Builders of packing lines, indexing tables and small belt gantries need an AC servo motor with an encoder for horizontal axes. Their loads are heavy for the motor's size, and a motor with a light rotor is hard to tune on them. It must run from 200 V servo drives already in their cabinets. The drive stops the axis, so no brake is wanted.

The mounting is given: an 80 mm square flange, a 70 h7 pilot 3 mm high, and four M5 bolts on a 90 mm circle, put in from behind. The shaft end is 19 h6 × 35 mm, with a 6 × 6 × 22 mm key and an M5 end thread. Gear oil may splash on it. Two leads end in Mini-Universal Mate-N-Lok plugs, four ways for power and earth, six for the encoder (5 V, RS-485).

The maker builds motors and other drive components on its own lines. It has press, moulding, machining, casting, winding and electronics shops, and regular suppliers of forgings, sintered parts, profiles, springs, bearings, fasteners and surface treatment.

| Need | Target or limit |
|---|---|
| Volume | 60,000 a year |
| Rating | 750 W; 2.39 N m at 3000 rpm |
| Peak torque; top speed | 7.1 N m; 4500 rpm |
| Drive current | 4 A rms continuous, 17 A crest |
| Rotor inertia | at least 1.3 × 10⁻⁴ kg m² |
| Load at middle of shaft end | 392 N radial with 147 N axial |
| Bearing life at that load, 3000 rpm | 15,000 h |
| Length behind mounting face | 145 mm at most |
| Height above axis, leads aside | 65 mm at most |
| Mass | 3.0 kg at most |
| Protection | IP65, except shaft passage and plugs |
| Continuous duty | 40 °C air, on a painted aluminium plate 250 × 250 × 6 mm |
| Position | absolute within a turn, 17 bits |
| Leads | at least 150 mm; 100 N pull |
| Factory cost | 80 euros at most |

# The design

**What the ratings ask for**

750 W at 3000 rpm is 750 / 314 = 2.39 N m. The drive gives 4 A for that and a 17 A crest for 7.1 N m, so the winding must make at least 0.6 N m per ampere. The same winding must stay under 200 V at 4500 rpm. These two demands fix the number of turns closely.

The side load acts 17.5 mm in front of the mounting face. With bearing centres at 11 and 96.5 mm, the front bearing carries 392 × 114 / 85.5 = 523 N and the rear one 131 N.

**Torque from twelve separate teeth**

I choose eight poles and twelve slots, with one coil on each tooth. A one-piece stator sheet would need a lane of about 3 mm in each slot for the winding needle. That leaves room for one layer of 0.75 mm wire at the tooth's shoe. Separate teeth are wound in the open and closed into a ring afterwards, so neighbouring coils come within 0.6 mm of each other and three layers fit.

Each coil has 53 turns, and four in series make a phase. The stack is 42 mm long with a 43 mm bore. With a gap field of about 0.95 T, the flux linkage is 212 turns × 0.84 × 4.5 × 10⁻⁴ m² × 0.95 T = 0.076 Wb. Torque at 4 A is then 1.5 × 4 × 0.076 × 5.66 = 2.6 N m before friction. At 17 A it is 7.8 N m before saturation, which may take about 8%.

The magnets sit in two rows, 7.5° apart. Cogging repeats every 15° with these slots and poles, so the two rows oppose each other.

**Inertia without more magnet**

Core, magnets, shaft and end rings give about 1.1 × 10⁻⁴ kg m², which is short of the target. Lengthening the stack by about 10 mm would just close the gap, but it needs a quarter more magnet, and more copper. The cost aim speaks against that. Two plain steel rings, 42 mm across and 9 mm wide, add 2 × 2.0 × 10⁻⁵. They sit inside the winding's ends, in length that is partly there already. A 3 mm brass ring between each of them and the magnets keeps flux out of the steel and is drilled for balance.

**A rotor that comes out backwards**

The 19 mm shaft end makes 20 mm the smallest standard front bore. A 61904 bearing, rated about 6.4 kN, would last (6370 / 523)³ million turns, or 10,000 h. The 6004, at 9.36 kN, gives 32,000 h. Its 42 mm outside sets the stator's bore at 43 mm. Nothing on the rotor that has to pass the stator is wider than 42 mm, so it goes in from behind with both bearings fitted. The air gap is 0.5 mm, and a glass-fibre wrap keeps a cracked magnet out of it.

**The fixed bearing belongs beside the encoder**

A retainer clamps the rear 6002 in its bracket, and the front bearing slides under a 75 N wave washer. Fixing the front one instead would put the 89 mm housing's length tolerance, and about 0.08 mm of thermal growth, into the encoder's gap. The price is that the smaller bearing takes the thrust: 0.46 × 131 + 1.4 × (147 + 75) = 371 N equivalent. That gives (5850 / 371)³ million turns, or 21,800 h. An O-ring keeps the sliding outer ring from creeping round.

**Holding steel in warm aluminium**

A steel housing would add 106 cm³ × 5.15 g/cm³ = 0.55 kg and break the mass limit. Aluminium also carries the heat to the flange. A die-cast tube 89 mm long would need 1.5 mm of draft, against a wall of 2 mm at the flats, so the housing is extruded 6063-T6, bored through in one chucking.

The stator is 0.07 to 0.12 mm tight when cold. At 95 °C the aluminium has grown 0.065 mm more than the steel, so the least grip is 0.005 mm. A 3 mm pin in the stator's rim therefore takes the peak torque, 7.1 / 0.038 = 187 N. Epoxy round the winding adds a bond and a path for heat.

**Reading the angle**

A complete encoder with its own bearings is about 45 mm long. Behind the bracket it would end at 149 mm, and it costs more. I put a 26 mm glass disc on the motor's own shaft, under one reflective chip. The nominal gap is 1.7 mm and the parts add up to ±0.25 mm, inside the chip's 1.25 to 2.25 mm. A PPS base seats on the bracket and carries the board 10 mm above it. A drawn steel cup shields the set.

**Leads that seal, pull and come off**

An upright gland, about 25 mm tall on a 41.2 mm top, would break the height limit. The power lead therefore leaves flat toward the shaft, 46.2 mm above the axis, through a low box. The encoder lead leaves through a hood sloped at 25°.

Each jacket has a crimped ferrule with a flange. Ribs of the box trap one, and the encoder's grommet backs the other. The solder joints inside then see no pull. Inside, the phases and the encoder cores end in plugs, so either lead can be changed. The earth core has the most slack and goes taut last.

O-rings of 1.5 mm on both spigots are squeezed to 1.2 mm. The beads under box and cover go from 2.4 to 1.8 mm. A lip seal closes the shaft and faces the gear oil. At 4500 rpm its lip rubs at 4.7 m/s, which wants a track of about 55 HRC, so the C45 shaft must be hardened there; that isn't in the model yet.

**Processes at 60,000 a year**

- The flange and the bracket are die cast in A380, and only their seats, faces and holes are machined.
- Stator teeth are stamped from 0.35 mm low-loss sheet. The rotor sees a nearly steady field, so cheaper 0.5 mm sheet serves there.
- The C45 shaft is turned and ground. At the front bearing it bends at 32 × 11.2 N m / (π × 0.020³) = 14 MPa.
- The inertia rings are turned from free-cutting bar.
- Insulators, cover, hood and box are moulded in flame-retardant PBT with 30% glass, and the seals in NBR.
- Bearings, magnets, shaft seal, connectors, disc and chip are bought.

**Assembly and service**

The wound ring, with its connection board soldered on, drops into the hot housing and is potted. The power lead, box and flange follow. The rotor, carrying the rear bracket, is guided in from behind between centres, because the magnets pull hard. The seal goes in before the key, which stands too high to pass it. The encoder, cup and cover close the motor.

For service the cover lifts clear on 100 mm of slack core. With the key and the encoder's parts off, the rotor comes out backwards. Behind the front bearing 3 mm is left for a puller.

**Check against the brief**

Met:
- Length is 128.0 mm (limit 145), over the cover's raised panel.
- Height is 55.5 mm (limit 65), at the power box's crown.
- Mass is about 2.5 kg (limit 3.0).
- Rotor inertia is 1.5 × 10⁻⁴ kg m² (at least 1.3).
- Shaft load: 14 MPa in bending; with thrust, peak torque and a threefold notch factor about 50 MPa, against about 250 for C45 in fatigue.
- Bearing fatigue life is 21,800 h (at least 15,000) at the rear, the worse of the two, by calculation.
- Leads are about 200 mm long (at least 150).
- The flange, shaft and plug interfaces are as given.

To be tested:
- Rated torque is estimated at 2.5 N m at the shaft for 4 A, and peak torque at 7.1 N m for the 17 A crest, with no margin on the peak. A shortfall there needs a longer stack with fewer turns.
- At 4500 rpm the warm back EMF is about 175 V, and near 190 V when cold. Little torque is left at top speed. How much, at the lowest supply voltage, must be worked out; the drive may have to weaken the field.
- Continuous duty: I estimate 106 °C in the winding on the stated plate; class F allows 155. A smaller or bare plate needs derating, and there is no winding sensor, so the drive's overload trip must protect the motor.
- Grease life in the warm bearings, which their maker must work out for 15,000 h.
- Position: the chip interpolates to 22 bits, above the 17 asked, but its gap range and pin order must be confirmed with its supplier.
- IP65, the shaft seal under oil, and the ageing of NBR near 100 °C.
- Volume: the stator sheets load the presses most, with 1440 × 60,000 = 86.4 million a year. Whether the presses have the hours isn't shown; they have to be planned.
- The 100 N pull. The ferrules are rated at 150 N.

Not costed: the 80 euros, which need a priced parts list before release. Steel inertia rings, the extruded housing, the cheaper rotor sheet and an encoder without its own bearings serve it.

design.py (build123d, millimetres) builds the pieces and their assembly, and ends with product, the parts list, where each made piece names the folder of its shop programs. Its other words: bodies: what moves as one, the first standing still; joins: how the copies of a body hold; joints: a tree, each at 0 in the pose drawn; cables: drawn only; order: each copy with the way it comes from, and how far; show: about six seconds of the product at work; in_place: wound, tied or threaded where it sits; yearly: how many are made in a year; spec: the ratings, loads, sizes and flows of such a product; drives: what moves each axis; tolerances: datums, sizes and fits that matter, by piece. Part 1 of 2:

FILE: design.py
"""AC servo motor: 80 mm flange, 750 W, 200 V, high inertia, with an optical encoder and two flying leads.

Stations run along the motor's axis, from the mounting face toward the encoder. Pieces are drawn with
z along that axis and y toward the outlets; MOTOR lays them on the floor, with the shaft toward -x.
"""
import math
from functools import cache

from build123d import *


# Standard faces: flange 80, pilot 70 h7, four M5 bolts on PCD 90, shaft end 19 h6 x 35 with a DIN 6885 key 6 x 6 and an M5 thread
FRAME, FRAME_R, PLATE = 80, 5, 8
PILOT_D, PILOT_H = 69.99, 3
BOLT_CIRCLE, BOLT_HOLE = 90, 6
SHAFT_END_D, SHAFT_END = 18.995, 35
KEY, KEY_L, KEY_AT, KEY_FLOOR, KEY_ANGLE = 6, 22, -34, 6, -50  # in a keyway 3.5 deep and open at the tip
KEY_SLOT = 5.97  # P9: it grips the key
END_SCREW, END_THREAD, END_CENTRE_D = 5, 10, 6

# Body
HOUSING_AT, BRACKET_AT, ENCODER_AT, LENGTH = 10, 99, 104, 127.2
LAND, LAND_R, CHANNEL_R = 53, 4.5, 7  # four lands, with corner channels for the bolts between them
DECK_Y, DECK_W, DECK_FOOT = 41.2, 37, 42  # the raised strip that carries the outlets
GROOVES, BAND_AT, GROOVE_PITCH, GROOVE_W, GROOVE_DEPTH = 8, 18.6, 0.75, 0.7, 0.1
TIE_CIRCLE, TIE_ANGLE = 83, 31.5  # the M4 screws at both ends
NOTCH_W, NOTCH_DEPTH, SPOT_DEPTH = 8.5, 5, 1  # their heads are sunk into flange and bracket
COVER_CIRCLE, COVER_ANGLE, DOWEL_ANGLE = 81, 58.5, 67
DOWEL_D, DOWEL_L, DOWEL_OUT = 2, 8, 2
BORE, RAW_BORE = 76, 74.5  # K6
SPIGOT_D, SPIGOT_L = 75.97, 4.5
ORING_D, ORING_CORD, ORING_ROOT, ORING_FROM, ORING_W = 73, 1.5, 73.6, 1, 2
LEAD_IN = 0.5
STOCK, CAST_DRAFT, CORE_DRAFT, DRAFT = 0.5, 1.5, 3.5, 1
THREAD = {2.5: (0.45, 2.05), 3: (0.5, 2.5), 4: (0.7, 3.3), 5: (0.8, 4.2)}  # pitch, tap drill
CLEAR = {2.5: 2.9, 3: 3.4, 4: 4.5}
TIE_THREAD, POST_THREAD, HUB_THREAD = 9, 5.5, 8  # depths of blind threads

# Bearings and seal (bore, outside, width)
FRONT_BEARING, FRONT_BEARING_AT = (20, 42, 12), 5
REAR_BEARING, REAR_BEARING_AT = (15, 32, 9), 92
SEAL, SEAL_STOP_D = (20, 30, 5), 27
FRONT_POCKET_D = 42.015  # H7: the outer ring slides
CREEP_ROOT, CREEP_AT = 44.5, 10  # an O-ring, squeezed 17%, keeps that ring from creeping round in the warm pocket
WAVE_OD, WAVE_ID, WAVE_T, WAVE_H = 41.6, 35, 0.5, 2  # 3.2 high when free; at 60 N/mm it pushes with about 75 N
FRONT_HUB_D, REAR_HUB_D, POCKET_D, POCKET_FLOOR, RIB = 49, 38.5, 68, 1, 2.2
POST_CIRCLE, BOSS_D, SHOULDER_D = 43, 7.5, 27
RETAINER_D, RETAINER_T, NIP = 52, 3, 0.2  # the rear bearing, which may be 0.12 narrow, stands proud of its pocket by NIP
BOSSES, RETAINER_ANGLE, POST_ANGLE, SINK_D = 9, 10, 90, 6.9
RETAINER_DOWEL_ANGLES, RETAINER_DOWEL_OUT = (170, 290), 3  # two dowels centre and clock the retainer
CLIP_GROOVE, CLIP_SLOT = 14.3, 1.1  # DIN 471 15 x 1

# Stator: twelve teeth with 53 turns each, four in series to a phase of 1.0 ohm, in star; warm, 2.5 N m at 4 A rms and 7.1 at a crest of 17 A
TEETH, SHEET, SHEETS, STACK_AT = 12, 0.35, 120, 32
STATOR_D = 76.09  # closed in a sizing ring within 0.015; the housing is shrunk on, 0.07 to 0.12 tight when cold and 0.005 to 0.055 at 95 C
STATOR_BORE = 43  # the front bearing passes through it
TOOTH_W, SHOE_W, SHOE_EDGE, SHOE_BACK, YOKE_FACE = 6.1, 8.2, 22.1, 23.1, 33.5
TONGUE_AT, TONGUE_R = 36.3, 0.7
STATOR_PIN_D, STATOR_PIN_L, STATOR_PIN_AT, RIM_GROOVE_W, RIM_GROOVE_DEPTH = 3, 5, 71.5, 3.1, 2  # the pin clocks the stator and takes its torque
FILM, LINER, SLOT_GAP, COIL_BUILD = 0.25, 0.35, 0.3, 4.4
LINER_LAP, LEDGE = 2.7, 2.8  # 2.9 of creepage from wire to core; the insulators' ledges keep the liner in the middle
SADDLE, SADDLE_R, CHEEK, CHEEK_T, WING_T, OUTER_CHEEK_T = 4, 1.1, 9.4, 1.1, 1.4, 2.4
CORE_PEG, CORE_PEG_D, CORE_PEG_L, CORE_PEG_HOLE = (35.1, 4.5), 1.4, 2.5, 1.5  # two hold each insulator on its tooth
BOARD_PEG_D, BOARD_PEG_L = 1.6, 2.8  # these enter the board before the terminal pins do
TERMINAL, TERMINAL_D, TERMINAL_L, TERMINAL_AT, SHELF, WIRE = (34.7, 3.6), 1, 8, 3.7, 7.2, 0.75
RING_OD, RING_ID, BOARD_T = 73.5, 50, 1.6
POTTING_FROM, POTTING_TO, LOCK_AT = 19, 86.5, 77

# The phases' header on the connection board, and the power lead's plug in it; heights are above the axis
PHASE_PITCH, PHASE_PIN, PHASE_PIN_Y = 3, 0.64, 28
HEADER_W, HEADER_T, HEADER_BACK, HEADER_FLOOR, HEADER_FOOT, HEADER_MOUTH = 10.8, 5.8, 26.8, 30, 32, 36.8
PHASE_PLUG_W, PHASE_PLUG_T, PHASE_PLUG_KEY, PHASE_HEAD = 9, 4, 1.2, (9.8, 5, 3.6)

# Rotor: eight poles in two staggered rows, air gap 0.5; 1.5 kg cm2 with the inertia rings
POLES, STAGGER, CORE_SHEET = 8, 7.5, 0.5
CORE_BORE, CORE_D, CORE_SEAT, COLLAR_D, COLLAR_T = 23, 35.4, 23.04, 27, 2
MAGNET_T, MAGNET_EDGE, MAGNET_ARC, GLUE = 3, 2, 40, 0.03
RIDGE_W, RIDGE_H = 1.2, 0.6
KEYWAY_W, KEYWAY_FLOOR = 3, 10.4
ROTOR_D = 42
BALANCE_D, BALANCE_T, BALANCE_EDGE = 41, 3, 0.3
INERTIA_D, INERTIA_T = 42, 9  # the front one leaves 3 behind the bearing for a puller

# Encoder: a reflective chip reads the angle within the turn off a glass disc; every part bears 125 C
STUB_D, STUB_AT, STUB_END = 10, 103.5, 109.5
HUB_D, HUB_FLANGE_D, HUB_FLANGE_T, HUB_END = 16, 20, 1.5, 113
HUB_PIN_L, HUB_PIN_AT, HUB_KEYWAY_W = 4, 106.5, 2.02  # the pin runs in a keyway that is in line with the core's
HUB_PIN_HOLE = 1.98  # 0.01 to 0.03 tight, so that the warm hub can't fling its pin out
DISC_D, DISC_BORE, DISC_T, DISC_PLAY, TRACK_R = 26, 11.6, 1, 0.1, 10.7  # the play is room to centre the track on the hub's bore
CHIP, CHIP_H, OPTICAL_GAP = 5, 0.9, 1.7  # the chip reads from 1.25 to 2.25 away and 0.4 off its track; the parts add up to 0.25 each way
BASE_D, BASE_H, BASE_WALL, POST_D = 45, 10, 1.6, 6.5
BASE_PEG_ANGLES, BASE_PEG_D, BASE_PEG_L = (50, 150), 2, 2  # both place the board; the first also clocks the base on the bracket
BOARD_D, BOARD_BORE, BOARD_HOLE = 51, 8, 2.9
SOCKET_Y, SOCKET_PITCH, SOCKET_WAYS, SOCKET_MID = -17.5, 2, 5, 3  # Molex DuraClik, side entry, surface mount
SOCKET_W, SOCKET_BACK, SOCKET_MOUTH, SOCKET_H, INNER_PLUG_END = 14, 4.4, 5, 6.4, 11
SHIELD_D, SHIELD_H, SHIELD_T, SHIELD_R, SHIELD_RIM = 54, 20, 0.6, 2, 62
EAR_CIRCLE, EAR_W = 65, 7
GATE_W, GATE_H = 16, 17.2  # open to the rim, so that the cup goes on and off over the plug
LOOP_R = 31  # the lead's cores go half round the cup, 100 long, so that the cover lifts clear while they are plugged in

# Gaskets of cover and power box: a moulded bead of 50 Shore A in a rebate, squeezed by 0.6 when the rim seats on the metal
BEAD_W, BEAD_H, BEAD_FOOT, REBATE_W, REBATE_H = 1.5, 2.4, 0.8, 1.7, 1.8

# Encoder cover
WALL, COVER_R, RELIEF_H, RELIEF_R = 2, 1.5, 5.2, 4.3
PANEL_D, PANEL_H = 54, 0.8  # the raised middle of its back
COVER_SEAT, COVER_WELL = 3.5, 6.1

# Encoder outlet; heights are above the axis, lengths from the cover's rim
OUTLET_W, OUTLET_FRONT, OUTLET_RIDGE, OUTLET_BACK, OUTLET_TOP = 30, -1, 10.3, 21.8, 52.5
OUTLET_SLOPE, OUTLET_FALL, OUTLET_T, OUTLET_LEDGE = 25, 30, 3, 0.7
OUTLET_LEAD_AT, OUTLET_SCREW_AT, OUTLET_SCREW_X = 7.1, 5.8, 10
DIMPLE_AT, DIMPLE_Y, DIMPLE_L, DIMPLE_W, DIMPLE_DEPTH = 9, 47.8, 6, 2.2, 1.3  # one in each side
NECK_AT, NECK_D, NECK_HOLE, NECK_TOP = 10.4, 14, 10.8, 44.5  # the grommet's seat
GROMMET_BORE, GROMMET_OVER, GROMMET_GRIP = 6.5, 0.4, 5.5  # its wall is squeezed 15%
PILOT_HOLE, PILOT_DEPTH = 1.7, 7.5

# Power outlet box; heights are above the axis, lengths from its front, but BOX_AT, WAY_AT and EARTH_AT from the mounting face
BOX_AT, BOX_L, BOX_W, BOX_TOP_L, BOX_TOP_W = 68.5, 32, 36, 24, 29
BOX_SHOULDER, BOX_TOP = 46.8, 53.5
CROWN_AT, CROWN_D, CROWN_H = 15, 17, 2
BOX_SCREW_AT, BOX_SCREW_X, RECESS_W = 12.5, 14, 6.8
POWER_LEAD_Y, BUSH_D, BUSH_BORE, BUSH_L, BUSH_SQUEEZE = 46.2, 10, 6.8, 4, 0.4
BOX_WALL, BOX_BACK_WALL = 2.6, 3.6  # the bead stays clear of the seam between housing and bracket
ANCHOR_RIB, ANCHOR_SLOT = 1.3, 1.4  # two ribs trap the ferrule's flange
WAY_AT, WAY_L, WAY_W, COLLAR_WALL = 90.2, 13, 6.4, 0.8  # the phase plug's way through the housing
EARTH_X, EARTH_AT, EARTH_TURN = 12, 92.8, 192

# Leads, and Mini-Universal Mate-N-Lok plugs
LEAD_D, POWER_CORE, SIGNAL_CORE = 7, 1.9, 1.1
FERRULE_D, FERRULE_BORE, FERRULE_L, FERRULE_FLANGE, FERRULE_FLANGE_T = 7.4, 6.4, 3.5, 9.4, 0.8  # crimped 0.3 into each jacket, it takes the pull
JACKET_OVER = 4  # the jacket runs on past it
SLEEVE_D, SLEEVE_L, SLEEVE_NECK_D, SLEEVE_NECK_L = 8, 27, 6, 8
PLUG_PITCH, PLUG_BODY, PLUG_L, PLUG_WALL, SILO = 4.14, 15, 24, 0.8, 3.65
PIN_STOP, PIN_NECK = 10, 1.8

HOUSING_L = BRACKET_AT - HOUSING_AT
BRACKET_T = ENCODER_AT - BRACKET_AT
COVER_L = LENGTH - ENCODER_AT
STACK = SHEETS * SHEET
CORE_SHEETS = round(STACK / CORE_SHEET)
RING_AT = STACK_AT + STACK + CHEEK
HEADER_AT = RING_AT + BOARD_T
BOARD_AT = ENCODER_AT + BASE_H
DISC_AT = BOARD_AT - CHIP_H - OPTICAL_GAP - DISC_T
WAVE_AT = FRONT_BEARING_AT - WAVE_H
FRONT_HUB_END = FRONT_BEARING_AT + FRONT_BEARING[2]
CLIP_AT = REAR_BEARING_AT + REAR_BEARING[2]
REAR_HUB_L = BRACKET_AT - REAR_BEARING_AT - NIP
FERRULE_AT = BOX_AT + BUSH_L + ANCHOR_RIB
ROTOR_TURN = KEY_ANGLE - STAGGER / 2
TOOTH_ANGLE = 360 / TEETH

MOTOR = Plane((0, 0, FRAME / 2), x_dir=(0, 1, 0), z_dir=(1, 0, 0))
ON_FACE = (Align.CENTER, Align.CENTER, Align.MIN)
UNDER_FACE = (Align.CENTER, Align.CENTER, Align.MAX)
FLIP = Rot(180, 0, 0)


def tan(angle):
    return math.tan(math.radians(angle))


def polar(radius, angle):
    return radius * math.cos(math.radians(angle)), radius * math.sin(math.radians(angle))


def spaced(circle, count, first):
    return [polar(circle / 2, first + k * 360 / count) for k in range(count)]


def turned(corners, *angles):
    """The corners (x, y, radius), turned about the origin by each angle in turn."""
    return [(*tuple(Vector(x, y).rotate(Axis.Z, a))[:2], *r) for a in angles for x, y, *r in corners]


def level(y, z=0, x=0):
    """The plane that faces the outlets' way at height y; its own y runs toward the shaft's end."""
    return Plane((x, y, z), x_dir=(1, 0, 0), z_dir=(0, 1, 0))


def outline(corners, plane=Plane.XY):
    """A polygon of corners (x, y) or (x, y, radius)."""
    with BuildSketch(plane) as flat:
        with BuildLine():
            Polyline(*[c[:2] for c in corners], close=True)
        make_face()
        for x, y, radius in (c for c in corners if len(c) == 3):
            fillet(flat.vertices().sort_by_distance((x, y, 0))[0], radius)
    return flat.sketch


def revolved(corners):
    """A body about z from its half section (radius, z)."""
    with BuildPart() as body:
        revolve(outline(corners, Plane.XZ), Axis.Z)
    return body.part


def ring_section(bore, outside, width, edge):
    a, b = bore / 2, outside / 2
    return [(a + edge, 0), (b - edge, 0), (b, edge), (b, width - edge), (b - edge, width), (a + edge, width), (a, width - edge), (a, edge)]


def drilled(d, depth):
    """A blind hole toward -z, with the drill's point."""
    return revolved([(0, 0), (d / 2, 0), (d / 2, -depth), (0, -depth - d / 2 / tan(59))])


def peg(d, length):
    """A moulded pin on z = 0, with its lead-in."""
    return revolved([(0, 0), (d / 2, 0), (d / 2 - 0.02, length - 0.6), (d / 2 - 0.3, length), (0, length)])


def band(room, inner, outer):
    """The strip between two offsets of a room's plan."""
    with BuildSketch() as strip:
        add(room(outer))
        add(room(inner), mode=Mode.SUBTRACT)
    return strip.sketch


def bead(room):
    """A gasket's round-topped bead, in the middle of the rebate round a room."""
    with BuildPart() as ring:
        extrude(band(room, (REBATE_W - BEAD_W) / 2, (REBATE_W + BEAD_W) / 2), amount=BEAD_H)
        fillet(ring.faces().sort_by(Axis.Z)[-1].edges(), 0.6)
    return ring.part


def tapped(d, depth):
    """A blind thread toward -z, drilled three pitches deeper."""
    pitch, core = THREAD[d]
    floor = depth + 3 * pitch
    return revolved([(0, 0), (d / 2, 0), (d / 2, -depth), (core / 2, -depth), (core / 2, -floor), (0, -floor - core / 2 / tan(59))])


BOLTS = spaced(BOLT_CIRCLE, 4, 45)
TIES = spaced(TIE_CIRCLE, 4, TIE_ANGLE)
COVER_SCREWS = spaced(COVER_CIRCLE, 4, COVER_ANGLE)
RETAINER_SCREWS = spaced(POST_CIRCLE, 3, RETAINER_ANGLE)
POSTS = spaced(POST_CIRCLE, 3, POST_ANGLE)
EARS = spaced(EAR_CIRCLE, 2, 0)
DOWEL = polar(COVER_CIRCLE / 2, DOWEL_ANGLE)
DOWEL_HOLE, DOWEL_DEPTH = DOWEL_D + 0.1, DOWEL_OUT + 0.8
DECK_SCREWS = [(-BOX_SCREW_X, BOX_AT + BOX_SCREW_AT), (BOX_SCREW_X, BOX_AT + BOX_SCREW_AT), (EARTH_X, EARTH_AT)]
RETAINER_DOWELS = [polar(POST_CIRCLE / 2, a) for a in RETAINER_DOWEL_ANGLES]
BASE_PEGS = [polar(POST_CIRCLE / 2, a) for a in BASE_PEG_ANGLES]
CORE_PEGS = [(CORE_PEG[0], side * CORE_PEG[1]) for side in (-1, 1)]
TOOTH_TERMINALS = [(TERMINAL[0], side * TERMINAL[1]) for side in (-1, 1)]
TERMINALS = turned(TOOTH_TERMINALS, *[k * TOOTH_ANGLE for k in range(TEETH)])
BOARD_PEGS = spaced(2 * TERMINAL[0], TEETH, 0)
PHASE_PADS = [(side * PHASE_PITCH, PHASE_PIN_Y) for side in (1, 0, -1)]
SOCKET_PINS = [(k - SOCKET_WAYS // 2) * SOCKET_PITCH for k in range(SOCKET_WAYS)]


# ---------------------------------------------------------------- body

CHANNEL = [(FRAME / 2, LAND / 2, LAND_R), (LAND / 2, LAND / 2, CHANNEL_R), (LAND / 2, FRAME / 2, LAND_R)]
DECK = [(DECK_FOOT / 2, FRAME / 2), (DECK_W / 2, DECK_Y), (-DECK_W / 2, DECK_Y), (-DECK_FOOT / 2, FRAME / 2)]
BODY = CHANNEL + DECK + turned(CHANNEL, 90, 180, 270)
SPIGOT = [(SPIGOT_D / 2, 0), (SPIGOT_D / 2, ORING_FROM), (ORING_ROOT / 2, ORING_FROM), (ORING_ROOT / 2, ORING_FROM + ORING_W),
          (SPIGOT_D / 2, ORING_FROM + ORING_W), (SPIGOT_D / 2, SPIGOT_L - LEAD_IN), (SPIGOT_D / 2 - LEAD_IN, SPIGOT_L)]
SPIGOT_ROOT = BORE / 2 + 1.5
SEAL_STOP = SEAL[2] - PILOT_H
FLANGE_BORE = [(FRONT_POCKET_D / 2 + LEAD_IN, FRONT_HUB_END), (FRONT_POCKET_D / 2, FRONT_HUB_END - LEAD_IN), (FRONT_POCKET_D / 2, WAVE_AT),
               (SEAL_STOP_D / 2, WAVE_AT), (SEAL_STOP_D / 2, SEAL_STOP - 1)]
SEAL_BORE = [(SEAL[1] / 2 + 0.3, -PILOT_H), (SEAL[1] / 2, 0.8 - PILOT_H), (SEAL[1] / 2, SEAL_STOP)]
PILOT = [(PILOT_D / 2 - 0.3, -PILOT_H), (PILOT_D / 2, 0.3 - PILOT_H), (PILOT_D / 2, 0)]
BRACKET_BORE = [(REAR_BEARING[1] / 2 + LEAD_IN, -REAR_HUB_L), (REAR_BEARING[1] / 2, LEAD_IN - REAR_HUB_L), (REAR_BEARING[1] / 2, CLIP_AT - BRACKET_AT),
                (SHOULDER_D / 2, CLIP_AT - BRACKET_AT), (SHOULDER_D / 2, BRACKET_T + 1)]
STATOR_STOP = STACK_AT - HOUSING_AT
LOCK_GROOVE = [(BORE / 2 + depth, LOCK_AT - HOUSING_AT + z) for depth, z in ((0, 2), (0.3, 1), (0.3, -1), (0, -2))]  # the resin fills it and locks the stator in
# from the rear: lead-in, the resin's groove, the stator's seat, a relief, the stator's shoulder, the flange's seat
HOUSING_BORE = [(BORE / 2 + 0.3, HOUSING_L), (BORE / 2, HOUSING_L - 0.8), *LOCK_GROOVE,
                (BORE / 2, STATOR_STOP + 1.4), (BORE / 2 + 0.3, STATOR_STOP + 0.5), (BORE / 2 + 0.3, STATOR_STOP),
                (BORE / 2 - 0.5, STATOR_STOP), (BORE / 2 - 0.5, SPIGOT_L + 3), (BORE / 2, SPIGOT_L + 1), (BORE / 2, 0.8), (BORE / 2 + 0.3, 0)]


def spigot_waste():
    """What the lathe takes off round a spigot that stands on z = 0."""
    return revolved([*SPIGOT, (FRAME, SPIGOT_L), (FRAME, 0)])


def cast_pocket(hub_d, count, depth, boss_d=0):
    """The pocket between two of count ribs, from z = 0 up"""
    with BuildPart() as pocket:
        with BuildSketch() as plan:
            Circle(POCKET_D / 2)
            Polygon((0, 0), polar(FRAME, 0), polar(FRAME, 360 / count), align=None, mode=Mode.INTERSECT)
            Circle(hub_d / 2, mode=Mode.SUBTRACT)
            with PolarLocations(POST_CIRCLE / 2, count):
                Rectangle(POST_CIRCLE, RIB, mode=Mode.SUBTRACT)
                if boss_d:
                    Circle(boss_d / 2, mode=Mode.SUBTRACT)
            fillet(plan.vertices(), 2.2)
        extrude(amount=depth, taper=CORE_DRAFT)
        fillet(pocket.faces().sort_by(Axis.Z)[-1].edges(), 1)
    return pocket.part


@cache
def flange_casting():
    """Parted at the plate's back."""
    top = HOUSING_AT + SPIGOT_L
    with BuildPart() as casting:
        with BuildSketch(Plane.XY.offset(PLATE)):
            RectangleRounded(FRAME, FRAME, FRAME_R)
        extrude(amount=-PLATE - STOCK, taper=CAST_DRAFT)
        extrude(outline(BODY, Plane.XY.offset(PLATE)), amount=HOUSING_AT - PLATE + STOCK, taper=CORE_DRAFT)
        add(revolved([(0, -PILOT_H - STOCK), (PILOT_D / 2 + 0.4, -PILOT_H - STOCK), (PILOT_D / 2 + 0.6, -STOCK, 0.8), (BORE / 2, -STOCK),
                      (SPIGOT_ROOT, PLATE), (SPIGOT_ROOT, HOUSING_AT + STOCK), (BORE / 2 + 0.6, HOUSING_AT + STOCK, 0.8), (BORE / 2 + 0.35, top),
                      (FRONT_HUB_D / 2 - 0.1, top), (FRONT_HUB_D / 2 - 0.3, FRONT_HUB_END), (0, FRONT_HUB_END)]))
        with Locations((0, 0, top)), PolarLocations(0, 8), Locations(FLIP):
            add(cast_pocket(FRONT_HUB_D, 8, top - POCKET_FLOOR), mode=Mode.SUBTRACT)
        add(revolved([(0, FRONT_HUB_END), (FRONT_BEARING[1] / 2 - 0.25, FRONT_HUB_END), (FRONT_BEARING[1] / 2 - 0.9, WAVE_AT + STOCK, 1), (SEAL_STOP_D / 2 - 0.4, WAVE_AT + STOCK),
                      (SEAL_STOP_D / 2 - 0.6, SEAL_STOP - STOCK), (SEAL[1] / 2 - 0.7, SEAL_STOP - STOCK, 0.8), (SEAL[1] / 2 - 0.3, -PILOT_H - STOCK),
                      (0, -PILOT_H - STOCK)]), mode=Mode.SUBTRACT)
        with BuildSketch(Plane.XY.offset(NOTCH_DEPTH)):  # the screws' notches, open to the edge
            with PolarLocations(0, 4), Locations((TIES[0][0] + NOTCH_W / 2, TIES[0][1])):
                SlotCenterToCenter(NOTCH_W, NOTCH_W)
        extrude(amount=-NOTCH_DEPTH - STOCK, taper=-CORE_DRAFT, mode=Mode.SUBTRACT)
        with Locations((0, 0, -STOCK)), Locations(*BOLTS):
            Cone(BOLT_HOLE / 2 - 0.25, BOLT_HOLE / 2 - 0.75, PLATE + STOCK, align=ON_FACE, mode=Mode.SUBTRACT)
        with Locations((0, 0, HOUSING_AT + STOCK)), Locations(*spaced(TIE_CIRCLE, 4, -TIE_ANGLE)):  # cores the lobes that have no screw
            add(revolved([(0, 0), (2.4, 0), (1.9, -7.5, 1), (0, -7.5)]), mode=Mode.SUBTRACT)
    return casting.part


def make_front_flange():
    with BuildPart() as flange:
        add(flange_casting())
        add(revolved([(0, -PILOT_H), *PILOT, (FRAME, 0), (FRAME, -PLATE), (0, -PLATE)]), mode=Mode.SUBTRACT)
        add(revolved([(0, FRONT_HUB_END), *FLANGE_BORE[:-1], (SEAL_STOP_D / 2, SEAL_STOP), *SEAL_BORE[::-1], (0, -PILOT_H)]), mode=Mode.SUBTRACT)
        with Locations((0, 0, CREEP_AT)):
            Cylinder(CREEP_ROOT / 2, ORING_W, align=ON_FACE, mode=Mode.SUBTRACT)
        with Locations((0, 0, HOUSING_AT)):
            add(spigot_waste(), mode=Mode.SUBTRACT)
            with Locations(DOWEL):
                add(drilled(DOWEL_HOLE, DOWEL_DEPTH), mode=Mode.SUBTRACT)
        with Locations(*BOLTS):
            Hole(BOLT_HOLE / 2)
        with Locations(*TIES):
            Hole(CLEAR[4] / 2)
    return flange.part


def rib_groove():
    """The groove between two rounded ribs, in a land that faces +x."""
    half = GROOVE_W / 2
    with BuildSketch() as groove:
        with BuildLine():
            for side in (-1, 1):
                TangentArc((0, side * half), (-GROOVE_DEPTH, 0), tangent=(0, -side))
            Polyline((0, half), (1, half), (1, -half), (0, -half))
        make_face()
    return groove.sketch


def housing_profile():
    """The extruded section, with two bands of fine ribs on each side and underneath."""
    with BuildSketch() as profile:
        add(outline(BODY))
        with PolarLocations(FRAME / 2, 3, 180, 270), GridLocations(0, 2 * BAND_AT, 1, 2), GridLocations(0, GROOVE_PITCH, 1, GROOVES):
            add(rib_groove(), mode=Mode.SUBTRACT)
        Circle(RAW_BORE / 2, mode=Mode.SUBTRACT)
    return profile.sketch


def make_housing():
    with BuildPart() as housing:
        extrude(housing_profile(), amount=HOUSING_L)
        add(revolved([(0, HOUSING_L), *HOUSING_BORE, (0, 0)]), mode=Mode.SUBTRACT)
        for end in (FLIP, Pos(0, 0, HOUSING_L)):
            with Locations(*TIES), Locations(end):
                add(tapped(4, TIE_THREAD), mode=Mode.SUBTRACT)
            with Locations(DOWEL), Locations(end):
                add(drilled(DOWEL_D, DOWEL_L - DOWEL_OUT + 1), mode=Mode.SUBTRACT)
        with BuildSketch(level(DECK_Y, WAY_AT - HOUSING_AT)):
            SlotOverall(WAY_L, WAY_W)
        extrude(amount=-PLATE, mode=Mode.SUBTRACT)
        with Locations(*[level(DECK_Y, z - HOUSING_AT, x) for x, z in DECK_SCREWS]):
            Hole(3 / 2, PLATE)
        with Locations(level(DECK_Y, STATOR_PIN_AT - HOUSING_AT)):
            Hole(STATOR_PIN_D / 2, PLATE)
    return housing.part


def bracket_hub():
    """The bearing's hub with its bosses, where it stands above the spigot"""
    with BuildPart() as hub:
        with BuildSketch() as plan:
            Circle(REAR_HUB_D / 2 - 0.1)
            with PolarLocations(POST_CIRCLE / 2, BOSSES):
                Circle(BOSS_D / 2 - 0.1)
            fillet([v for v in plan.vertices() if v.center().length < REAR_HUB_D / 2], 2)
        extrude(amount=REAR_HUB_L + STOCK - SPIGOT_L, taper=CORE_DRAFT)
    return hub.part


@cache
def bracket_casting():
    """Parted at the face toward the housing."""
    with BuildPart() as casting:
        extrude(outline(BODY, Plane.XY.offset(-STOCK)), amount=BRACKET_T + 2 * STOCK, taper=CAST_DRAFT)
        add(revolved([(0, 0), (SPIGOT_ROOT, 0), (SPIGOT_ROOT, -STOCK), (BORE / 2 + 0.6, -STOCK, 0.8), (BORE / 2 + 0.35, -SPIGOT_L), (0, -SPIGOT_L)]))
        with Locations(Pos(0, 0, -SPIGOT_L) * Rot(0, 0, POST_ANGLE) * FLIP):
            add(bracket_hub())
        with Locations((0, 0, -SPIGOT_L)), PolarLocations(0, BOSSES, POST_ANGLE):
            add(cast_pocket(REAR_HUB_D, BOSSES, SPIGOT_L + POCKET_FLOOR, BOSS_D), mode=Mode.SUBTRACT)
        floor = CLIP_AT - BRACKET_AT - STOCK
        add(revolved([(0, -REAR_HUB_L - STOCK), (REAR_BEARING[1] / 2 - 0.25, -REAR_HUB_L - STOCK), (REAR_BEARING[1] / 2 - 0.8, floor, 0.8), (SHOULDER_D / 2 - 0.3, floor),
                      (SHOULDER_D / 2 - 0.7, BRACKET_T + STOCK), (0, BRACKET_T + STOCK)]), mode=Mode.SUBTRACT)
    return casting.part


def make_rear_bracket():
    with BuildPart() as bracket:
        add(bracket_casting())
        split(bisect_by=Plane.XY.offset(BRACKET_T), keep=Keep.BOTTOM)
        split(bisect_by=Plane.XY.offset(-REAR_HUB_L), keep=Keep.TOP)
        add(revolved([(0, -REAR_HUB_L), *BRACKET_BORE, (0, BRACKET_T + 1)]), mode=Mode.SUBTRACT)
        with Locations(FLIP):
            add(spigot_waste(), mode=Mode.SUBTRACT)
        with Locations(DOWEL), Locations(FLIP):
            add(drilled(DOWEL_HOLE, DOWEL_DEPTH), mode=Mode.SUBTRACT)
        with Locations((0, 0, -REAR_HUB_L)), Locations(*RETAINER_DOWELS), Locations(FLIP):
            add(drilled(DOWEL_D, DOWEL_L - RETAINER_DOWEL_OUT + 1), mode=Mode.SUBTRACT)
        extrude(Plane.XY.offset(BRACKET_T) * reliefs(), amount=-SPOT_DEPTH, mode=Mode.SUBTRACT)
        for places, d in ((TIES, CLEAR[4]), (COVER_SCREWS, 3), (EARS, 2.5)):
            with Locations(*places):
                Hole(d / 2)
        with Locations((0, 0, BRACKET_T)):
            Cone(SHOULDER_D / 2, SHOULDER_D / 2 + LEAD_IN, LEAD_IN, align=UNDER_FACE, mode=Mode.SUBTRACT)
            with Locations(*RETAINER_SCREWS):
                CounterSinkHole(CLEAR[3] / 2, SINK_D / 2, counter_sink_angle=90)
            with Locations(*POSTS):
                add(tapped(2.5, POST_THREAD), mode=Mode.SUBTRACT)
            with Locations(BASE_PEGS[0]):
                add(drilled(DOWEL_HOLE, DOWEL_DEPTH), mode=Mode.SUBTRACT)
    return bracket.part


def make_bearing_retainer():
    with BuildPart() as retainer:
        Cylinder(RETAINER_D / 2, RETAINER_T, align=ON_FACE)
        Hole(SHOULDER_D / 2)
        with Locations(*RETAINER_SCREWS):
            Hole(3 / 2)
        with Locations(*RETAINER_DOWELS):
            Hole(DOWEL_HOLE / 2)
    return retainer.part


# ---------------------------------------------------------------- stator

def slot_side(x):
    """Half the width that a tooth's winding may take, x from the axis."""
    return x * tan(TOOTH_ANGLE / 2) - SLOT_GAP


def both_sides(half):
    return [(x, -y, *r) for x, y, *r in half] + half[::-1]


def tooth_outline():
    with BuildSketch() as tooth:
        add(outline(both_sides([(STATOR_BORE / 2 - 1, SHOE_W / 2), (SHOE_EDGE, SHOE_W / 2, 0.3), (SHOE_BACK, TOOTH_W / 2, 0.4), (YOKE_FACE, TOOTH_W / 2, 0.4),
                                (YOKE_FACE, YOKE_FACE * tan(TOOTH_ANGLE / 2), 0.3), polar(FRAME / 2, TOOTH_ANGLE / 2)])))
        Circle(STATOR_D / 2, mode=Mode.INTERSECT)
        Circle(STATOR_BORE / 2, mode=Mode.SUBTRACT)
        corners = tooth.vertices().filter_by(lambda v: abs(v.Y) > 1).group_by(Axis.X)
        fillet(corners[0] + corners[-1], 0.3)
        with Locations(polar(TONGUE_AT, TOOTH_ANGLE / 2)):
            Circle(TONGUE_R - 0.02)
        with Locations(polar(TONGUE_AT, -TOOTH_ANGLE / 2)):
            Circle(TONGUE_R, mode=Mode.SUBTRACT)
        with Locations((STATOR_D / 2, 0)):
            RectangleRounded(2 * RIM_GROOVE_DEPTH, RIM_GROOVE_W, 0.3, mode=Mode.SUBTRACT)
        fillet(tooth.vertices().group_by(Axis.X)[-1], 0.3)
        with Locations(*CORE_PEGS):
            Circle(CORE_PEG_HOLE / 2, mode=Mode.SUBTRACT)
    return tooth.sketch


def make_stator_sheet():
    with BuildPart() as sheet:
        extrude(tooth_outline(), amount=SHEET)
    return sheet.part


COIL_IN, COIL_OUT, COIL_SIDE = SHOE_BACK + LINER, YOKE_FACE - LINER, TOOTH_W / 2 + LINER
INNER_LEG, OUTER_LEG = slot_side(SHOE_BACK), slot_side(COIL_OUT)


def make_slot_liner():
    """A channel of film along one side of a tooth; it laps over both insulators."""
    side = TOOTH_W / 2
    with BuildPart() as liner:
        extrude(outline([(SHOE_BACK, INNER_LEG), (SHOE_BACK, side, 2 * FILM), (YOKE_FACE, side, 2 * FILM), (YOKE_FACE, OUTER_LEG), (YOKE_FACE - FILM, OUTER_LEG),
                         (YOKE_FACE - FILM, side + FILM, FILM), (SHOE_BACK + FILM, side + FILM, FILM), (SHOE_BACK + FILM, INNER_LEG)]),
                amount=STACK / 2 + LINER_LAP, both=True)
    return liner.part


def cheeks(inward=0, plane=Plane.XY):
    return [outline(both_sides([(SHOE_BACK - CHEEK_T, INNER_LEG), (SHOE_BACK + inward, INNER_LEG)]), plane),
            outline(both_sides([(YOKE_FACE - inward, OUTER_LEG), (YOKE_FACE + WING_T, OUTER_LEG), (YOKE_FACE + OUTER_CHEEK_T, TOOTH_W)]), plane)]


def make_insulator():
    """The winding's saddle between two cheeks; it is pegged to the tooth's end at z = 0, and carries the terminal pins and the board."""
    side = TOOTH_W / 2
    saddle = [(side - 0.05, 0), (side, LEDGE), (COIL_SIDE - 0.02, LEDGE), (COIL_SIDE - 0.04, SADDLE, SADDLE_R)]
    with BuildPart() as insulator:
        extrude(outline(saddle + [(-y, *rest) for y, *rest in saddle[::-1]], Plane.YZ.offset(SHOE_BACK - CHEEK_T / 2)), amount=YOKE_FACE - SHOE_BACK + CHEEK_T)
        for cheek in cheeks(plane=Plane.XY.offset(LEDGE)):
            extrude(cheek, amount=CHEEK - LEDGE, dir=(0, 0, 1), taper=DRAFT)
            extrude(cheek, amount=LEDGE, dir=(0, 0, -1), taper=DRAFT)
        with BuildSketch(), Locations(((SHOE_BACK + YOKE_FACE) / 2, 0)):
            RectangleRounded(YOKE_FACE - SHOE_BACK - 1, TOOTH_W - 3, 0.8)
        extrude(amount=SADDLE - 1.6, taper=2 * DRAFT, mode=Mode.SUBTRACT)
        with BuildSketch(Plane.YZ.offset(COIL_OUT)), Locations(*[(y, CHEEK) for x, y in TOOTH_TERMINALS]):  # room for the wire's wraps
            Trapezoid(4.2, 2 * (CHEEK - SHELF), 85, rotation=180)
        extrude(amount=2 * OUTER_CHEEK_T, mode=Mode.SUBTRACT)
        with Locations((0, 0, TERMINAL_AT)), Locations(*TOOTH_TERMINALS):
            Cylinder(TERMINAL_D / 2, TERMINAL_L, align=ON_FACE, mode=Mode.SUBTRACT)
        with Locations((*BOARD_PEGS[0], CHEEK)):
            add(peg(BOARD_PEG_D, BOARD_PEG_L))
        with Locations(*CORE_PEGS), Locations(FLIP):
            add(peg(CORE_PEG_D, CORE_PEG_L))
    return insulator.part


def coil_envelope():
    """Three layers deep at the shoe, six from where the slot is wide enough; the turns are drawn as one body"""
    with BuildPart() as envelope:
        for x in (COIL_IN, (COIL_SIDE + COIL_BUILD + SLOT_GAP) / tan(TOOTH_ANGLE / 2), COIL_OUT):
            build = min(slot_side(x) - COIL_SIDE, COIL_BUILD)
            with BuildSketch(Plane.YZ.offset(x)):
                RectangleRounded(2 * (COIL_SIDE + build), STACK + 2 * (SADDLE + build), SADDLE_R + build)
        loft(ruled=True)
    return envelope.part


def make_coil():
    with BuildPart() as coil:
        add(coil_envelope())
        with BuildSketch(Plane.YZ):
            RectangleRounded(2 * COIL_SIDE, STACK + 2 * SADDLE, SADDLE_R)
        extrude(amount=YOKE_FACE, mode=Mode.SUBTRACT)
        with Locations((0, 0, STACK / 2 + SHELF + 0.1)):  # start and finish, wrapped twice round their pins
            with Locations(*[(x, y - math.copysign(TERMINAL_D + WIRE, y) / 2, WIRE / 2 + 0.05) for x, y in TOOTH_TERMINALS]):
                Box(3, 0.9 * WIRE, WIRE, align=(Align.MAX, Align.CENTER, Align.CENTER))
            with Locations(*TOOTH_TERMINALS):
                Cylinder(TERMINAL_D / 2 + WIRE, 2 * WIRE, align=ON_FACE)
                Cylinder(TERMINAL_D / 2, 2 * WIRE, align=ON_FACE, mode=Mode.SUBTRACT)
    return coil.part


TERMINAL_HOLE, PHASE_HOLE, BOARD_PEG_HOLE = TERMINAL_D + 0.3, 1.1, BOARD_PEG_D + 0.1


def make_connection_board():
    with BuildPart() as board:
        Cylinder(RING_OD / 2, BOARD_T, align=ON_FACE)
        Hole(RING_ID / 2)
        for places, d in ((TERMINALS, TERMINAL_HOLE), (PHASE_PADS, PHASE_HOLE), (BOARD_PEGS, BOARD_PEG_HOLE)):
            with Locations(*places):
                Hole(d / 2)
    return board.part


def phase_plug_outline(play, z):
    """The plug's section at the header's floor; two cut corners key it."""
    x, y, key = (PHASE_PLUG_W + play) / 2, (PHASE_PLUG_T + play) / 2, PHASE_PLUG_KEY
    return outline([(x, y), (-x, y), (-x, key - y), (key - x, -y), (x - key, -y), (x, key - y)], level(HEADER_FLOOR, z))


def make_phase_header():
    """Side entry, on a closed foot that lifts it out of the resin; z = 0 is the board."""
    middle = WAY_AT - HEADER_AT
    with BuildPart() as header:
        with Locations(level(HEADER_BACK, middle)):
            Box(HEADER_W, HEADER_T, HEADER_MOUTH - HEADER_BACK, align=ON_FACE)
        with Locations((0, HEADER_BACK, 0)):
            Box(HEADER_W, HEADER_FOOT - HEADER_BACK, middle, align=(Align.CENTER, Align.MIN, Align.MIN))
        extrude(phase_plug_outline(0.04, middle), amount=HEADER_MOUTH - HEADER_FLOOR, dir=(0, 1, 0), mode=Mode.SUBTRACT)
        with Locations(*PHASE_PADS):
            Box(PHASE_PIN, PHASE_PIN, BOARD_T + 0.4, align=UNDER_FACE)
    return header.part


def make_phase_plug():
    """Its head stands above the deck and takes the cores from the front; z = 0 is its middle."""
    wide, thick, high = PHASE_HEAD
    with BuildPart() as plug:
        extrude(phase_plug_outline(0, 0), amount=POWER_LEAD_Y - HEADER_FLOOR, dir=(0, 1, 0))
        chamfer(plug.faces().sort_by(Axis.Y)[0].edges(), 0.4)
        with Locations((0, POWER_LEAD_Y, 0)):
            Box(wide, high, thick)
        with Locations(*[(x, POWER_LEAD_Y, 1) for x, y in PHASE_PADS]):
            Cylinder(POWER_CORE / 2 + 0.05, thick, align=UNDER_FACE, mode=Mode.SUBTRACT)
    return plug.part


def make_potting():
    """A plain ring of resin round the winding and the board; z = 0 is the stack's middle.

    It is poured under vacuum with the housing on its front end. A plug there gives the front face and carries a mandrel of the stator's bore,
    and both draw out forward; the rear face is the resin's own level. What runs into the teeth's rim grooves is left out
    """
    middle = STACK_AT + STACK / 2
    front, rear, board = POTTING_FROM - middle, POTTING_TO - middle, RING_AT - middle
    inner, outer = STATOR_BORE / 2, BORE / 2 - GLUE
    lock = [(r - GLUE, HOUSING_AT + z - middle) for r, z in LOCK_GROOVE[::-1]]
    with BuildPart() as resin:
        add(revolved([(inner, front), (outer - 0.5, front), (outer - 0.5, -STACK / 2), (inner, -STACK / 2)]))
        add(revolved([(inner, STACK / 2), (outer, STACK / 2), *lock, (outer, rear), (inner, rear)]))
        with BuildSketch(), PolarLocations(0, TEETH, TOOTH_ANGLE / 2):  # the slots, out to the yoke
            add(outline(both_sides([(COIL_IN + 1, 1), (COIL_OUT + 0.5, 2), (COIL_OUT + 0.9, 0.2), (YOKE_FACE + 1.1, 0.1)])))
        extrude(amount=STACK / 2, both=True)
        with PolarLocations(0, TEETH):
            add(coil_envelope(), mode=Mode.SUBTRACT)
        with BuildSketch():
            with PolarLocations(0, TEETH):
                add(cheeks(LINER))
            offset(amount=0.08, kind=Kind.INTERSECTION)
        extrude(amount=board, both=True, mode=Mode.SUBTRACT)
        add(revolved([(RING_ID / 2 - GLUE, board), (RING_OD / 2 + GLUE, board), (RING_OD / 2 + GLUE, board + BOARD_T + 0.1), (RING_ID / 2 - GLUE, board + BOARD_T + 0.1)]), mode=Mode.SUBTRACT)
        with Locations(*BOARD_PEGS):
            Cylinder(BOARD_PEG_D / 2 + GLUE, 2 * (board + BOARD_PEG_L + GLUE), mode=Mode.SUBTRACT)
        with Locations((0, 0, board)):
            with Locations(*TERMINALS):
                Cylinder(TERMINAL_D / 2 + GLUE, TERMINAL_AT + TERMINAL_L - CHEEK + GLUE, align=ON_FACE, mode=Mode.SUBTRACT)
            with Locations(*PHASE_PADS):
                Cylinder(PHASE_HOLE / 2, 1, mode=Mode.SUBTRACT)
            with Locations((0, HEADER_BACK - GLUE, 0)):
                Box(HEADER_W + 2 * GLUE, HEADER_FOOT - HEADER_BACK + 2 * GLUE, rear - board, align=(Align.CENTER, Align.MIN, Align.MIN), mode=Mode.SUBTRACT)
    return resin.part


# ---------------------------------------------------------------- rotor

COLLAR_AT = STACK_AT + STACK + BALANCE_T + INERTIA_T
TRACK_D, FRONT_SEAT, REAR_SEAT, ABUTMENT_D, STUB_SEAT = 19.98, 20.01, 15.01, 19, STUB_D - 0.01  # the bearings' seats are k6
CENTRE_D, CENTRE_DEPTH = 3.5, 3
SHAFT_FRONT = [(SHAFT_END_D / 2 - LEAD_IN, -SHAFT_END), (SHAFT_END_D / 2, LEAD_IN - SHAFT_END), (SHAFT_END_D / 2, -PILOT_H - 1), (TRACK_D / 2, -PILOT_H),
               (TRACK_D / 2, FRONT_BEARING_AT - 1), (FRONT_SEAT / 2, FRONT_BEARING_AT - LEAD_IN), (FRONT_SEAT / 2, FRONT_HUB_END),
               (CORE_SEAT / 2 - 0.3, FRONT_HUB_END), (CORE_SEAT / 2, FRONT_HUB_END + 1), (CORE_SEAT / 2, COLLAR_AT), (COLLAR_D / 2, COLLAR_AT)]
SHAFT_REAR = [(STUB_SEAT / 2 - LEAD_IN, STUB_END), (STUB_SEAT / 2, STUB_END - LEAD_IN), (STUB_SEAT / 2, STUB_AT), (REAR_SEAT / 2 - 0.3, STUB_AT),
              (REAR_SEAT / 2, STUB_AT - 0.3), (REAR_SEAT / 2, REAR_BEARING_AT), (ABUTMENT_D / 2, REAR_BEARING_AT), (ABUTMENT_D / 2, COLLAR_AT + COLLAR_T),
              (COLLAR_D / 2, COLLAR_AT + COLLAR_T)]
KEYWAY_END, HUB_KEYWAY_END, HUB_KEYWAY_FLOOR = KEY_AT + KEY_L, HUB_PIN_AT - LEAD_IN, HUB_D / 2 - HUB_PIN_L - 0.2

def make_shaft():
    with BuildPart() as shaft:
        add(revolved([(0, -SHAFT_END), *SHAFT_FRONT, *SHAFT_REAR[::-1], (0, STUB_END)]))
        with BuildSketch(Plane.XY.offset(CLIP_AT)):
            Circle(COLLAR_D / 2)
            Circle(CLIP_GROOVE / 2, mode=Mode.SUBTRACT)
        extrude(amount=CLIP_SLOT, mode=Mode.SUBTRACT)
        with BuildSketch(Plane.YZ.offset(KEYWAY_FLOOR)):  # for the core's tabs
            SlotCenterPoint((0, FRONT_HUB_END), (0, STACK_AT + STACK), KEYWAY_W)
        extrude(amount=KEYWAY_W, mode=Mode.SUBTRACT)
        for floor, width, end, start in ((KEY_FLOOR, KEY_SLOT, KEYWAY_END, -SHAFT_END), (HUB_KEYWAY_FLOOR, HUB_KEYWAY_W, HUB_KEYWAY_END, STUB_END)):
            with BuildSketch(Plane.YZ.offset(floor)):
                SlotCenterPoint((0, start), (0, end), width)
            extrude(amount=width, mode=Mode.SUBTRACT)
        with Locations(Pos(0, 0, -SHAFT_END) * FLIP):
            add(tapped(END_SCREW, END_THREAD), mode=Mode.SUBTRACT)
            Cone(0, END_CENTRE_D / 2, END_CENTRE_D / 2 / tan(30), align=UNDER_FACE, mode=Mode.SUBTRACT)
        with Locations((0, 0, STUB_END)):
            add(tapped(3, HUB_THREAD), mode=Mode.SUBTRACT)
            Cone(0, CENTRE_D / 2, CENTRE_DEPTH, align=UNDER_FACE, mode=Mode.SUBTRACT)
    return shaft.part


def make_key():
    """DIN 6885 B; it lies along z, on its keyway's floor at x = 0."""
    with BuildPart() as key:
        Box(KEY, KEY, KEY_L, align=(Align.MIN, Align.CENTER, Align.MIN))
        chamfer(key.edges().filter_by(Axis.Z), 0.3)
    return key.part


def rotor_outline():
    with BuildSketch() as sheet:
        Circle(CORE_D / 2)
        with PolarLocations(CORE_D / 2, POLES, 180 / POLES):  # ridges that space the magnets
            RectangleRounded(2 * RIDGE_H, RIDGE_W, 0.3)
        Circle(CORE_BORE / 2, mode=Mode.SUBTRACT)
        with PolarLocations(KEYWAY_FLOOR + 0.2, 1, STAGGER / 2):  # the tab is off the pole's middle, so a core that is turned over is staggered
            RectangleRounded(KEYWAY_W, KEYWAY_W - 0.06, 0.3, align=(Align.MIN, Align.CENTER))
    return sheet.sketch


def make_rotor_sheet():
    with BuildPart() as sheet:
        extrude(rotor_outline(), amount=CORE_SHEET)
    return sheet.part


def make_magnet():
    seat, half = CORE_D / 2 + GLUE, MAGNET_ARC / 2
    with BuildPart() as magnet:
        with BuildSketch():
            with BuildLine():
                back = ThreePointArc(polar(seat, -half), (seat, 0), polar(seat, half))
                crown = ThreePointArc(polar(seat + MAGNET_EDGE, -half), (CORE_D / 2 + MAGNET_T, 0), polar(seat + MAGNET_EDGE, half))
                Line(back @ 0, crown @ 0)
                Line(back @ 1, crown @ 1)
            make_face()
        extrude(amount=STACK / 2)
    return magnet.part


def make_magnet_wrap():
    """Drawn round, without the resin that fills the valleys between the magnets"""
    with BuildPart() as wrap:
        Cylinder(ROTOR_D / 2, STACK, align=ON_FACE)
        Hole(CORE_D / 2 + MAGNET_T + GLUE)
    return wrap.part


def make_balance_ring():
    """Keeps the magnets' flux out of the inertia ring; the finished rotor is balanced by drilling its rim."""
    with BuildPart() as ring:
        Cylinder(BALANCE_D / 2, BALANCE_T, align=ON_FACE)
        Hole(CORE_BORE / 2)
        chamfer(ring.edges(Select.LAST).filter_by(GeomType.CIRCLE), BALANCE_EDGE)
    return ring.part


def make_inertia_ring():
    return revolved(ring_section(CORE_BORE, INERTIA_D, INERTIA_T, LEAD_IN))


# ---------------------------------------------------------------- encoder

HUB_L, HUB_SEAT, HUB_DEPTH = HUB_END - ENCODER_AT, DISC_AT - ENCODER_AT, STUB_END - ENCODER_AT
HUB_FRONT = [(HUB_D / 2 - 0.3, 0), (HUB_D / 2, 0.3), (HUB_D / 2, HUB_SEAT - HUB_FLANGE_T), (HUB_FLANGE_D / 2, HUB_SEAT - HUB_FLANGE_T)]
HUB_REAR = [(DISC_BORE / 2 - DISC_PLAY - 0.3, HUB_L), (DISC_BORE / 2 - DISC_PLAY, HUB_L - 0.3), (DISC_BORE / 2 - DISC_PLAY, HUB_SEAT), (HUB_FLANGE_D / 2, HUB_SEAT)]
HUB_BORE = [(STUB_D / 2 + 0.3, 0), (STUB_D / 2, 0.3), (STUB_D / 2, HUB_DEPTH)]


def make_encoder_hub():
    with BuildPart() as hub:
        add(revolved([(0, HUB_DEPTH), *HUB_BORE[::-1], *HUB_FRONT, *HUB_REAR[::-1], (0, HUB_L)]))
        Hole(CLEAR[3] / 2)
        with BuildSketch(Plane.YZ), Locations((0, HUB_PIN_AT - ENCODER_AT)):
            Circle(HUB_PIN_HOLE / 2)
        extrude(amount=HUB_D, mode=Mode.SUBTRACT)
    return hub.part


def make_code_disc():
    return revolved(ring_section(DISC_BORE, DISC_D, DISC_T, 0.15))


def make_encoder_base():
    """Pilots in the bracket's bore, keeps dust off the disc and carries the board."""
    rim, pilot, lean = BASE_D / 2, SHOULDER_D / 2 - 0.1, BASE_H * tan(DRAFT)
    with BuildPart() as base:
        add(revolved([(HUB_D / 2 + 0.6, 0), (pilot - 1.3, 0), (pilot - 1.2, -1.7), (pilot - 0.3, -1.7), (pilot, -1.4), (pilot, 0), (rim, 0), (rim - lean, BASE_H),
                      (rim - BASE_WALL, BASE_H), (rim - BASE_WALL - lean, BASE_WALL, 0.6), (HUB_D / 2 + 0.7, BASE_WALL)]))
        with Locations(*POSTS):
            Cone(POST_D / 2, POST_D / 2 - lean, BASE_H, align=ON_FACE)
            Cone(BOARD_HOLE / 2, BOARD_HOLE / 2 + lean, BASE_H, align=ON_FACE, mode=Mode.SUBTRACT)
        with Locations(*BASE_PEGS):
            Cone(BASE_PEG_D, BASE_PEG_D - lean, BASE_H, align=ON_FACE)
            with Locations((0, 0, BASE_H)):
                add(peg(BASE_PEG_D, BASE_PEG_L))
        with Locations(Pos(BASE_PEGS[0]) * FLIP):
            add(peg(BASE_PEG_D, BASE_PEG_L))
    return base.part


def make_photo_array():
    with BuildPart() as chip:
        Box(CHIP, CHIP, CHIP_H, align=UNDER_FACE)
    return chip.part


def make_encoder_board():
    with BuildPart() as board:
        Cylinder(BOARD_D / 2, BOARD_T, align=ON_FACE)
        Hole(BOARD_BORE / 2)
        for places, d in ((POSTS, BOARD_HOLE), (BASE_PEGS, DOWEL_HOLE)):
            with Locations(*places):
                Hole(d / 2)
    return board.part


def inner_plug_outline(play):
    """The keyed section of the board's plug, at the socket's floor; the mouth lies toward -y."""
    with BuildSketch(Plane.XZ.offset(-SOCKET_BACK / 2)) as section:
        with Locations((0, SOCKET_MID)):
            Rectangle(SOCKET_W - 2.4 + play, 4 + play)
            Rectangle(4 + play, SOCKET_H - SOCKET_MID - 0.7 + play / 2, align=(Align.CENTER, Align.MIN))
    return section.sketch


def make_board_socket():
    with BuildPart() as socket:
        with Locations((0, SOCKET_BACK, 0)):
            Box(SOCKET_W, SOCKET_BACK + SOCKET_MOUTH, SOCKET_H, align=(Align.CENTER, Align.MAX, Align.MIN))
        extrude(inner_plug_outline(0.04), amount=SOCKET_BACK + SOCKET_MOUTH, mode=Mode.SUBTRACT)
    return socket.part


def make_board_plug():
    with BuildPart() as plug:
        extrude(inner_plug_outline(0), amount=SOCKET_BACK / 2 + INNER_PLUG_END - 3)
        chamfer(plug.faces().sort_by(Axis.Y)[-1].edges(), 0.3)
        with Locations((0, -INNER_PLUG_END, SOCKET_MID)):  # its grip
            Box(SOCKET_W - 1, 3, 4, align=(Align.CENTER, Align.MIN, Align.CENTER))
            with Locations(*[(x, 0) for x in SOCKET_PINS]):
                Box(1.4, 2, 1.6, align=(Align.CENTER, Align.MIN, Align.CENTER), mode=Mode.SUBTRACT)
    return plug.part


SHIELD_INSIDE = [(FRAME, 0), (SHIELD_D / 2, 0, SHIELD_R + SHIELD_T), (SHIELD_D / 2, SHIELD_H - SHIELD_T, SHIELD_R), (0, SHIELD_H - SHIELD_T)]
SHIELD_OUTSIDE = [(FRAME, SHIELD_T), (SHIELD_D / 2 + SHIELD_T, SHIELD_T, SHIELD_R), (SHIELD_D / 2 + SHIELD_T, SHIELD_H, SHIELD_R + SHIELD_T), (0, SHIELD_H)]


def make_shield_cup():
    with BuildPart() as cup:
        add(revolved(SHIELD_INSIDE + SHIELD_OUTSIDE[::-1]))
        with BuildSketch():
            Circle(SHIELD_RIM / 2)
            SlotCenterToCenter(EAR_CIRCLE, EAR_W)
        extrude(amount=SHIELD_H, mode=Mode.INTERSECT)
        with Locations(*EARS):
            Hole(CLEAR[2.5] / 2)
        with BuildSketch(level(0)):
            RectangleRounded(GATE_W, 2 * GATE_H, 1)
        extrude(amount=-SHIELD_D, mode=Mode.SUBTRACT)
    return cup.part


# ---------------------------------------------------------------- cover and outlets

ROOM_CORNER = [(37.4, 14.7, 2), (28.3, 14.7, 5.5), (28.3, 24.5, 2), (24.5, 28.3, 2), (14.7, 28.3, 5.5), (14.7, 37.4, 2)]
COVER_TOP = DECK_Y - NECK_AT * tan(DRAFT)


def roof(z):
    """Height of the encoder outlet's outside."""
    return OUTLET_TOP - abs(z - OUTLET_RIDGE) * tan(OUTLET_SLOPE if z < OUTLET_RIDGE else OUTLET_FALL)


def slope(z, x=0):
    """The plane under the outlet's sloped face, with its origin z behind the cover's rim."""
    up, forward = polar(1, OUTLET_SLOPE)
    return Plane((x, roof(z) - OUTLET_T / up, z), x_dir=(1, 0, 0), z_dir=(0, up, -forward))


def reliefs():
    """Room for the heads of the bracket's screws."""
    with BuildSketch() as plan:
        with PolarLocations(0, 4), Locations((TIES[0][0] - RELIEF_R, TIES[0][1] - RELIEF_R)):
            RectangleRounded(4 * RELIEF_R, 4 * RELIEF_R, RELIEF_R, align=(Align.MIN, Align.MIN))
    return plan.sketch


@cache
def cover_skin():
    with BuildPart() as skin:
        extrude(outline(BODY), amount=COVER_L)
        draft(skin.faces().sort_by(Axis.Z)[1:-1], Plane.XY, DRAFT)
        fillet(skin.faces().sort_by(Axis.Z)[-1].edges(), COVER_R)
        with Locations((0, 0, COVER_L)):
            Cone(PANEL_D / 2, PANEL_D / 2 - 2 * PANEL_H, PANEL_H, align=ON_FACE)
    return skin.part


def cover_plan(grow=0):
    with BuildSketch() as plan:
        add(outline(turned(ROOM_CORNER, 0, 90, 180, 270)))
        if grow:
            offset(amount=grow)
    return plan.sketch


def cover_room():
    with BuildPart() as room:
        extrude(cover_plan(), amount=COVER_L - WALL)
        draft(room.faces().sort_by(Axis.Z)[1:-1], Plane.XY, DRAFT)
        fillet(room.faces().sort_by(Axis.Z)[-1].edges(), 0.7)
        with Locations((0, 0, COVER_L - WALL)):
            Cone(PANEL_D / 2 - LEAD_IN, PANEL_D / 2 - LEAD_IN - 2 * PANEL_H, PANEL_H, align=ON_FACE)
        extrude(cover_plan(REBATE_W), amount=REBATE_H)
    return room.part


def outlet_seat():
    """The neck that holds the grommet, between two screw bosses"""
    with BuildPart() as seat:
        with BuildSketch(level(FRAME / 2 - 1, OUTLET_SCREW_AT + 1)):
            with Locations((-OUTLET_SCREW_X, 0), (OUTLET_SCREW_X, 0)):
                SlotOverall(8, 5, rotation=90)
        extrude(amount=OUTLET_TOP - FRAME / 2, taper=DRAFT)
        split(bisect_by=slope(OUTLET_SCREW_AT), keep=Keep.BOTTOM)
        with Locations(level(FRAME / 2 - 1, NECK_AT)):
            Cone(NECK_D / 2 + 1.7, NECK_D / 2 + 1.5, NECK_TOP - FRAME / 2 + 1, align=ON_FACE)
    return seat.part


def neck_bore():
    with BuildPart() as bore:
        with Locations(level(COVER_TOP - 0.5, NECK_AT)):
            Cone(NECK_D / 2, NECK_D / 2 + 0.2, PLATE, align=ON_FACE)
            Cone(NECK_HOLE / 2, NECK_HOLE / 2 + 0.1, 2 * WALL, align=UNDER_FACE)
    return bore.part


@cache
def cover_moulding():
    with BuildPart() as cover:
        add(cover_skin())
        add(outlet_seat())
        add(cover_room(), mode=Mode.SUBTRACT)
        add(neck_bore(), mode=Mode.SUBTRACT)
        extrude(reliefs(), amount=RELIEF_H, taper=DRAFT, mode=Mode.SUBTRACT)
        with Locations(*spaced(COVER_CIRCLE, 4, TIE_ANGLE)):  # cores the lobes behind the reliefs
            Cone(2.9, 2.6, COVER_L - WALL, align=ON_FACE, mode=Mode.SUBTRACT)
        with Locations(*COVER_SCREWS), Locations((0, 0, COVER_SEAT)):
            Cone(COVER_WELL / 2, COVER_WELL / 2 + 0.2, COVER_L - COVER_SEAT, align=ON_FACE, mode=Mode.SUBTRACT)
            Cone(CLEAR[3] / 2, CLEAR[3] / 2 + 0.1, COVER_SEAT, align=UNDER_FACE, mode=Mode.SUBTRACT)
    return cover.part


OUTLET_SCREWS = [slope(OUTLET_SCREW_AT, side * OUTLET_SCREW_X) for side in (-1, 1)]


def make_encoder_cover():
    with BuildPart() as cover:
        add(cover_moulding())
        with Locations(*OUTLET_SCREWS):
            add(drilled(PILOT_HOLE, PILOT_DEPTH), mode=Mode.SUBTRACT)
    return cover.part


def make_cover_gasket():
    """Drawn free; a foot on the inside keeps the bead upright."""
    with BuildPart() as gasket:
        add(bead(cover_plan))
        extrude(band(cover_plan, -BEAD_FOOT, REBATE_W / 2), amount=BEAD_FOOT)
    return gasket.part
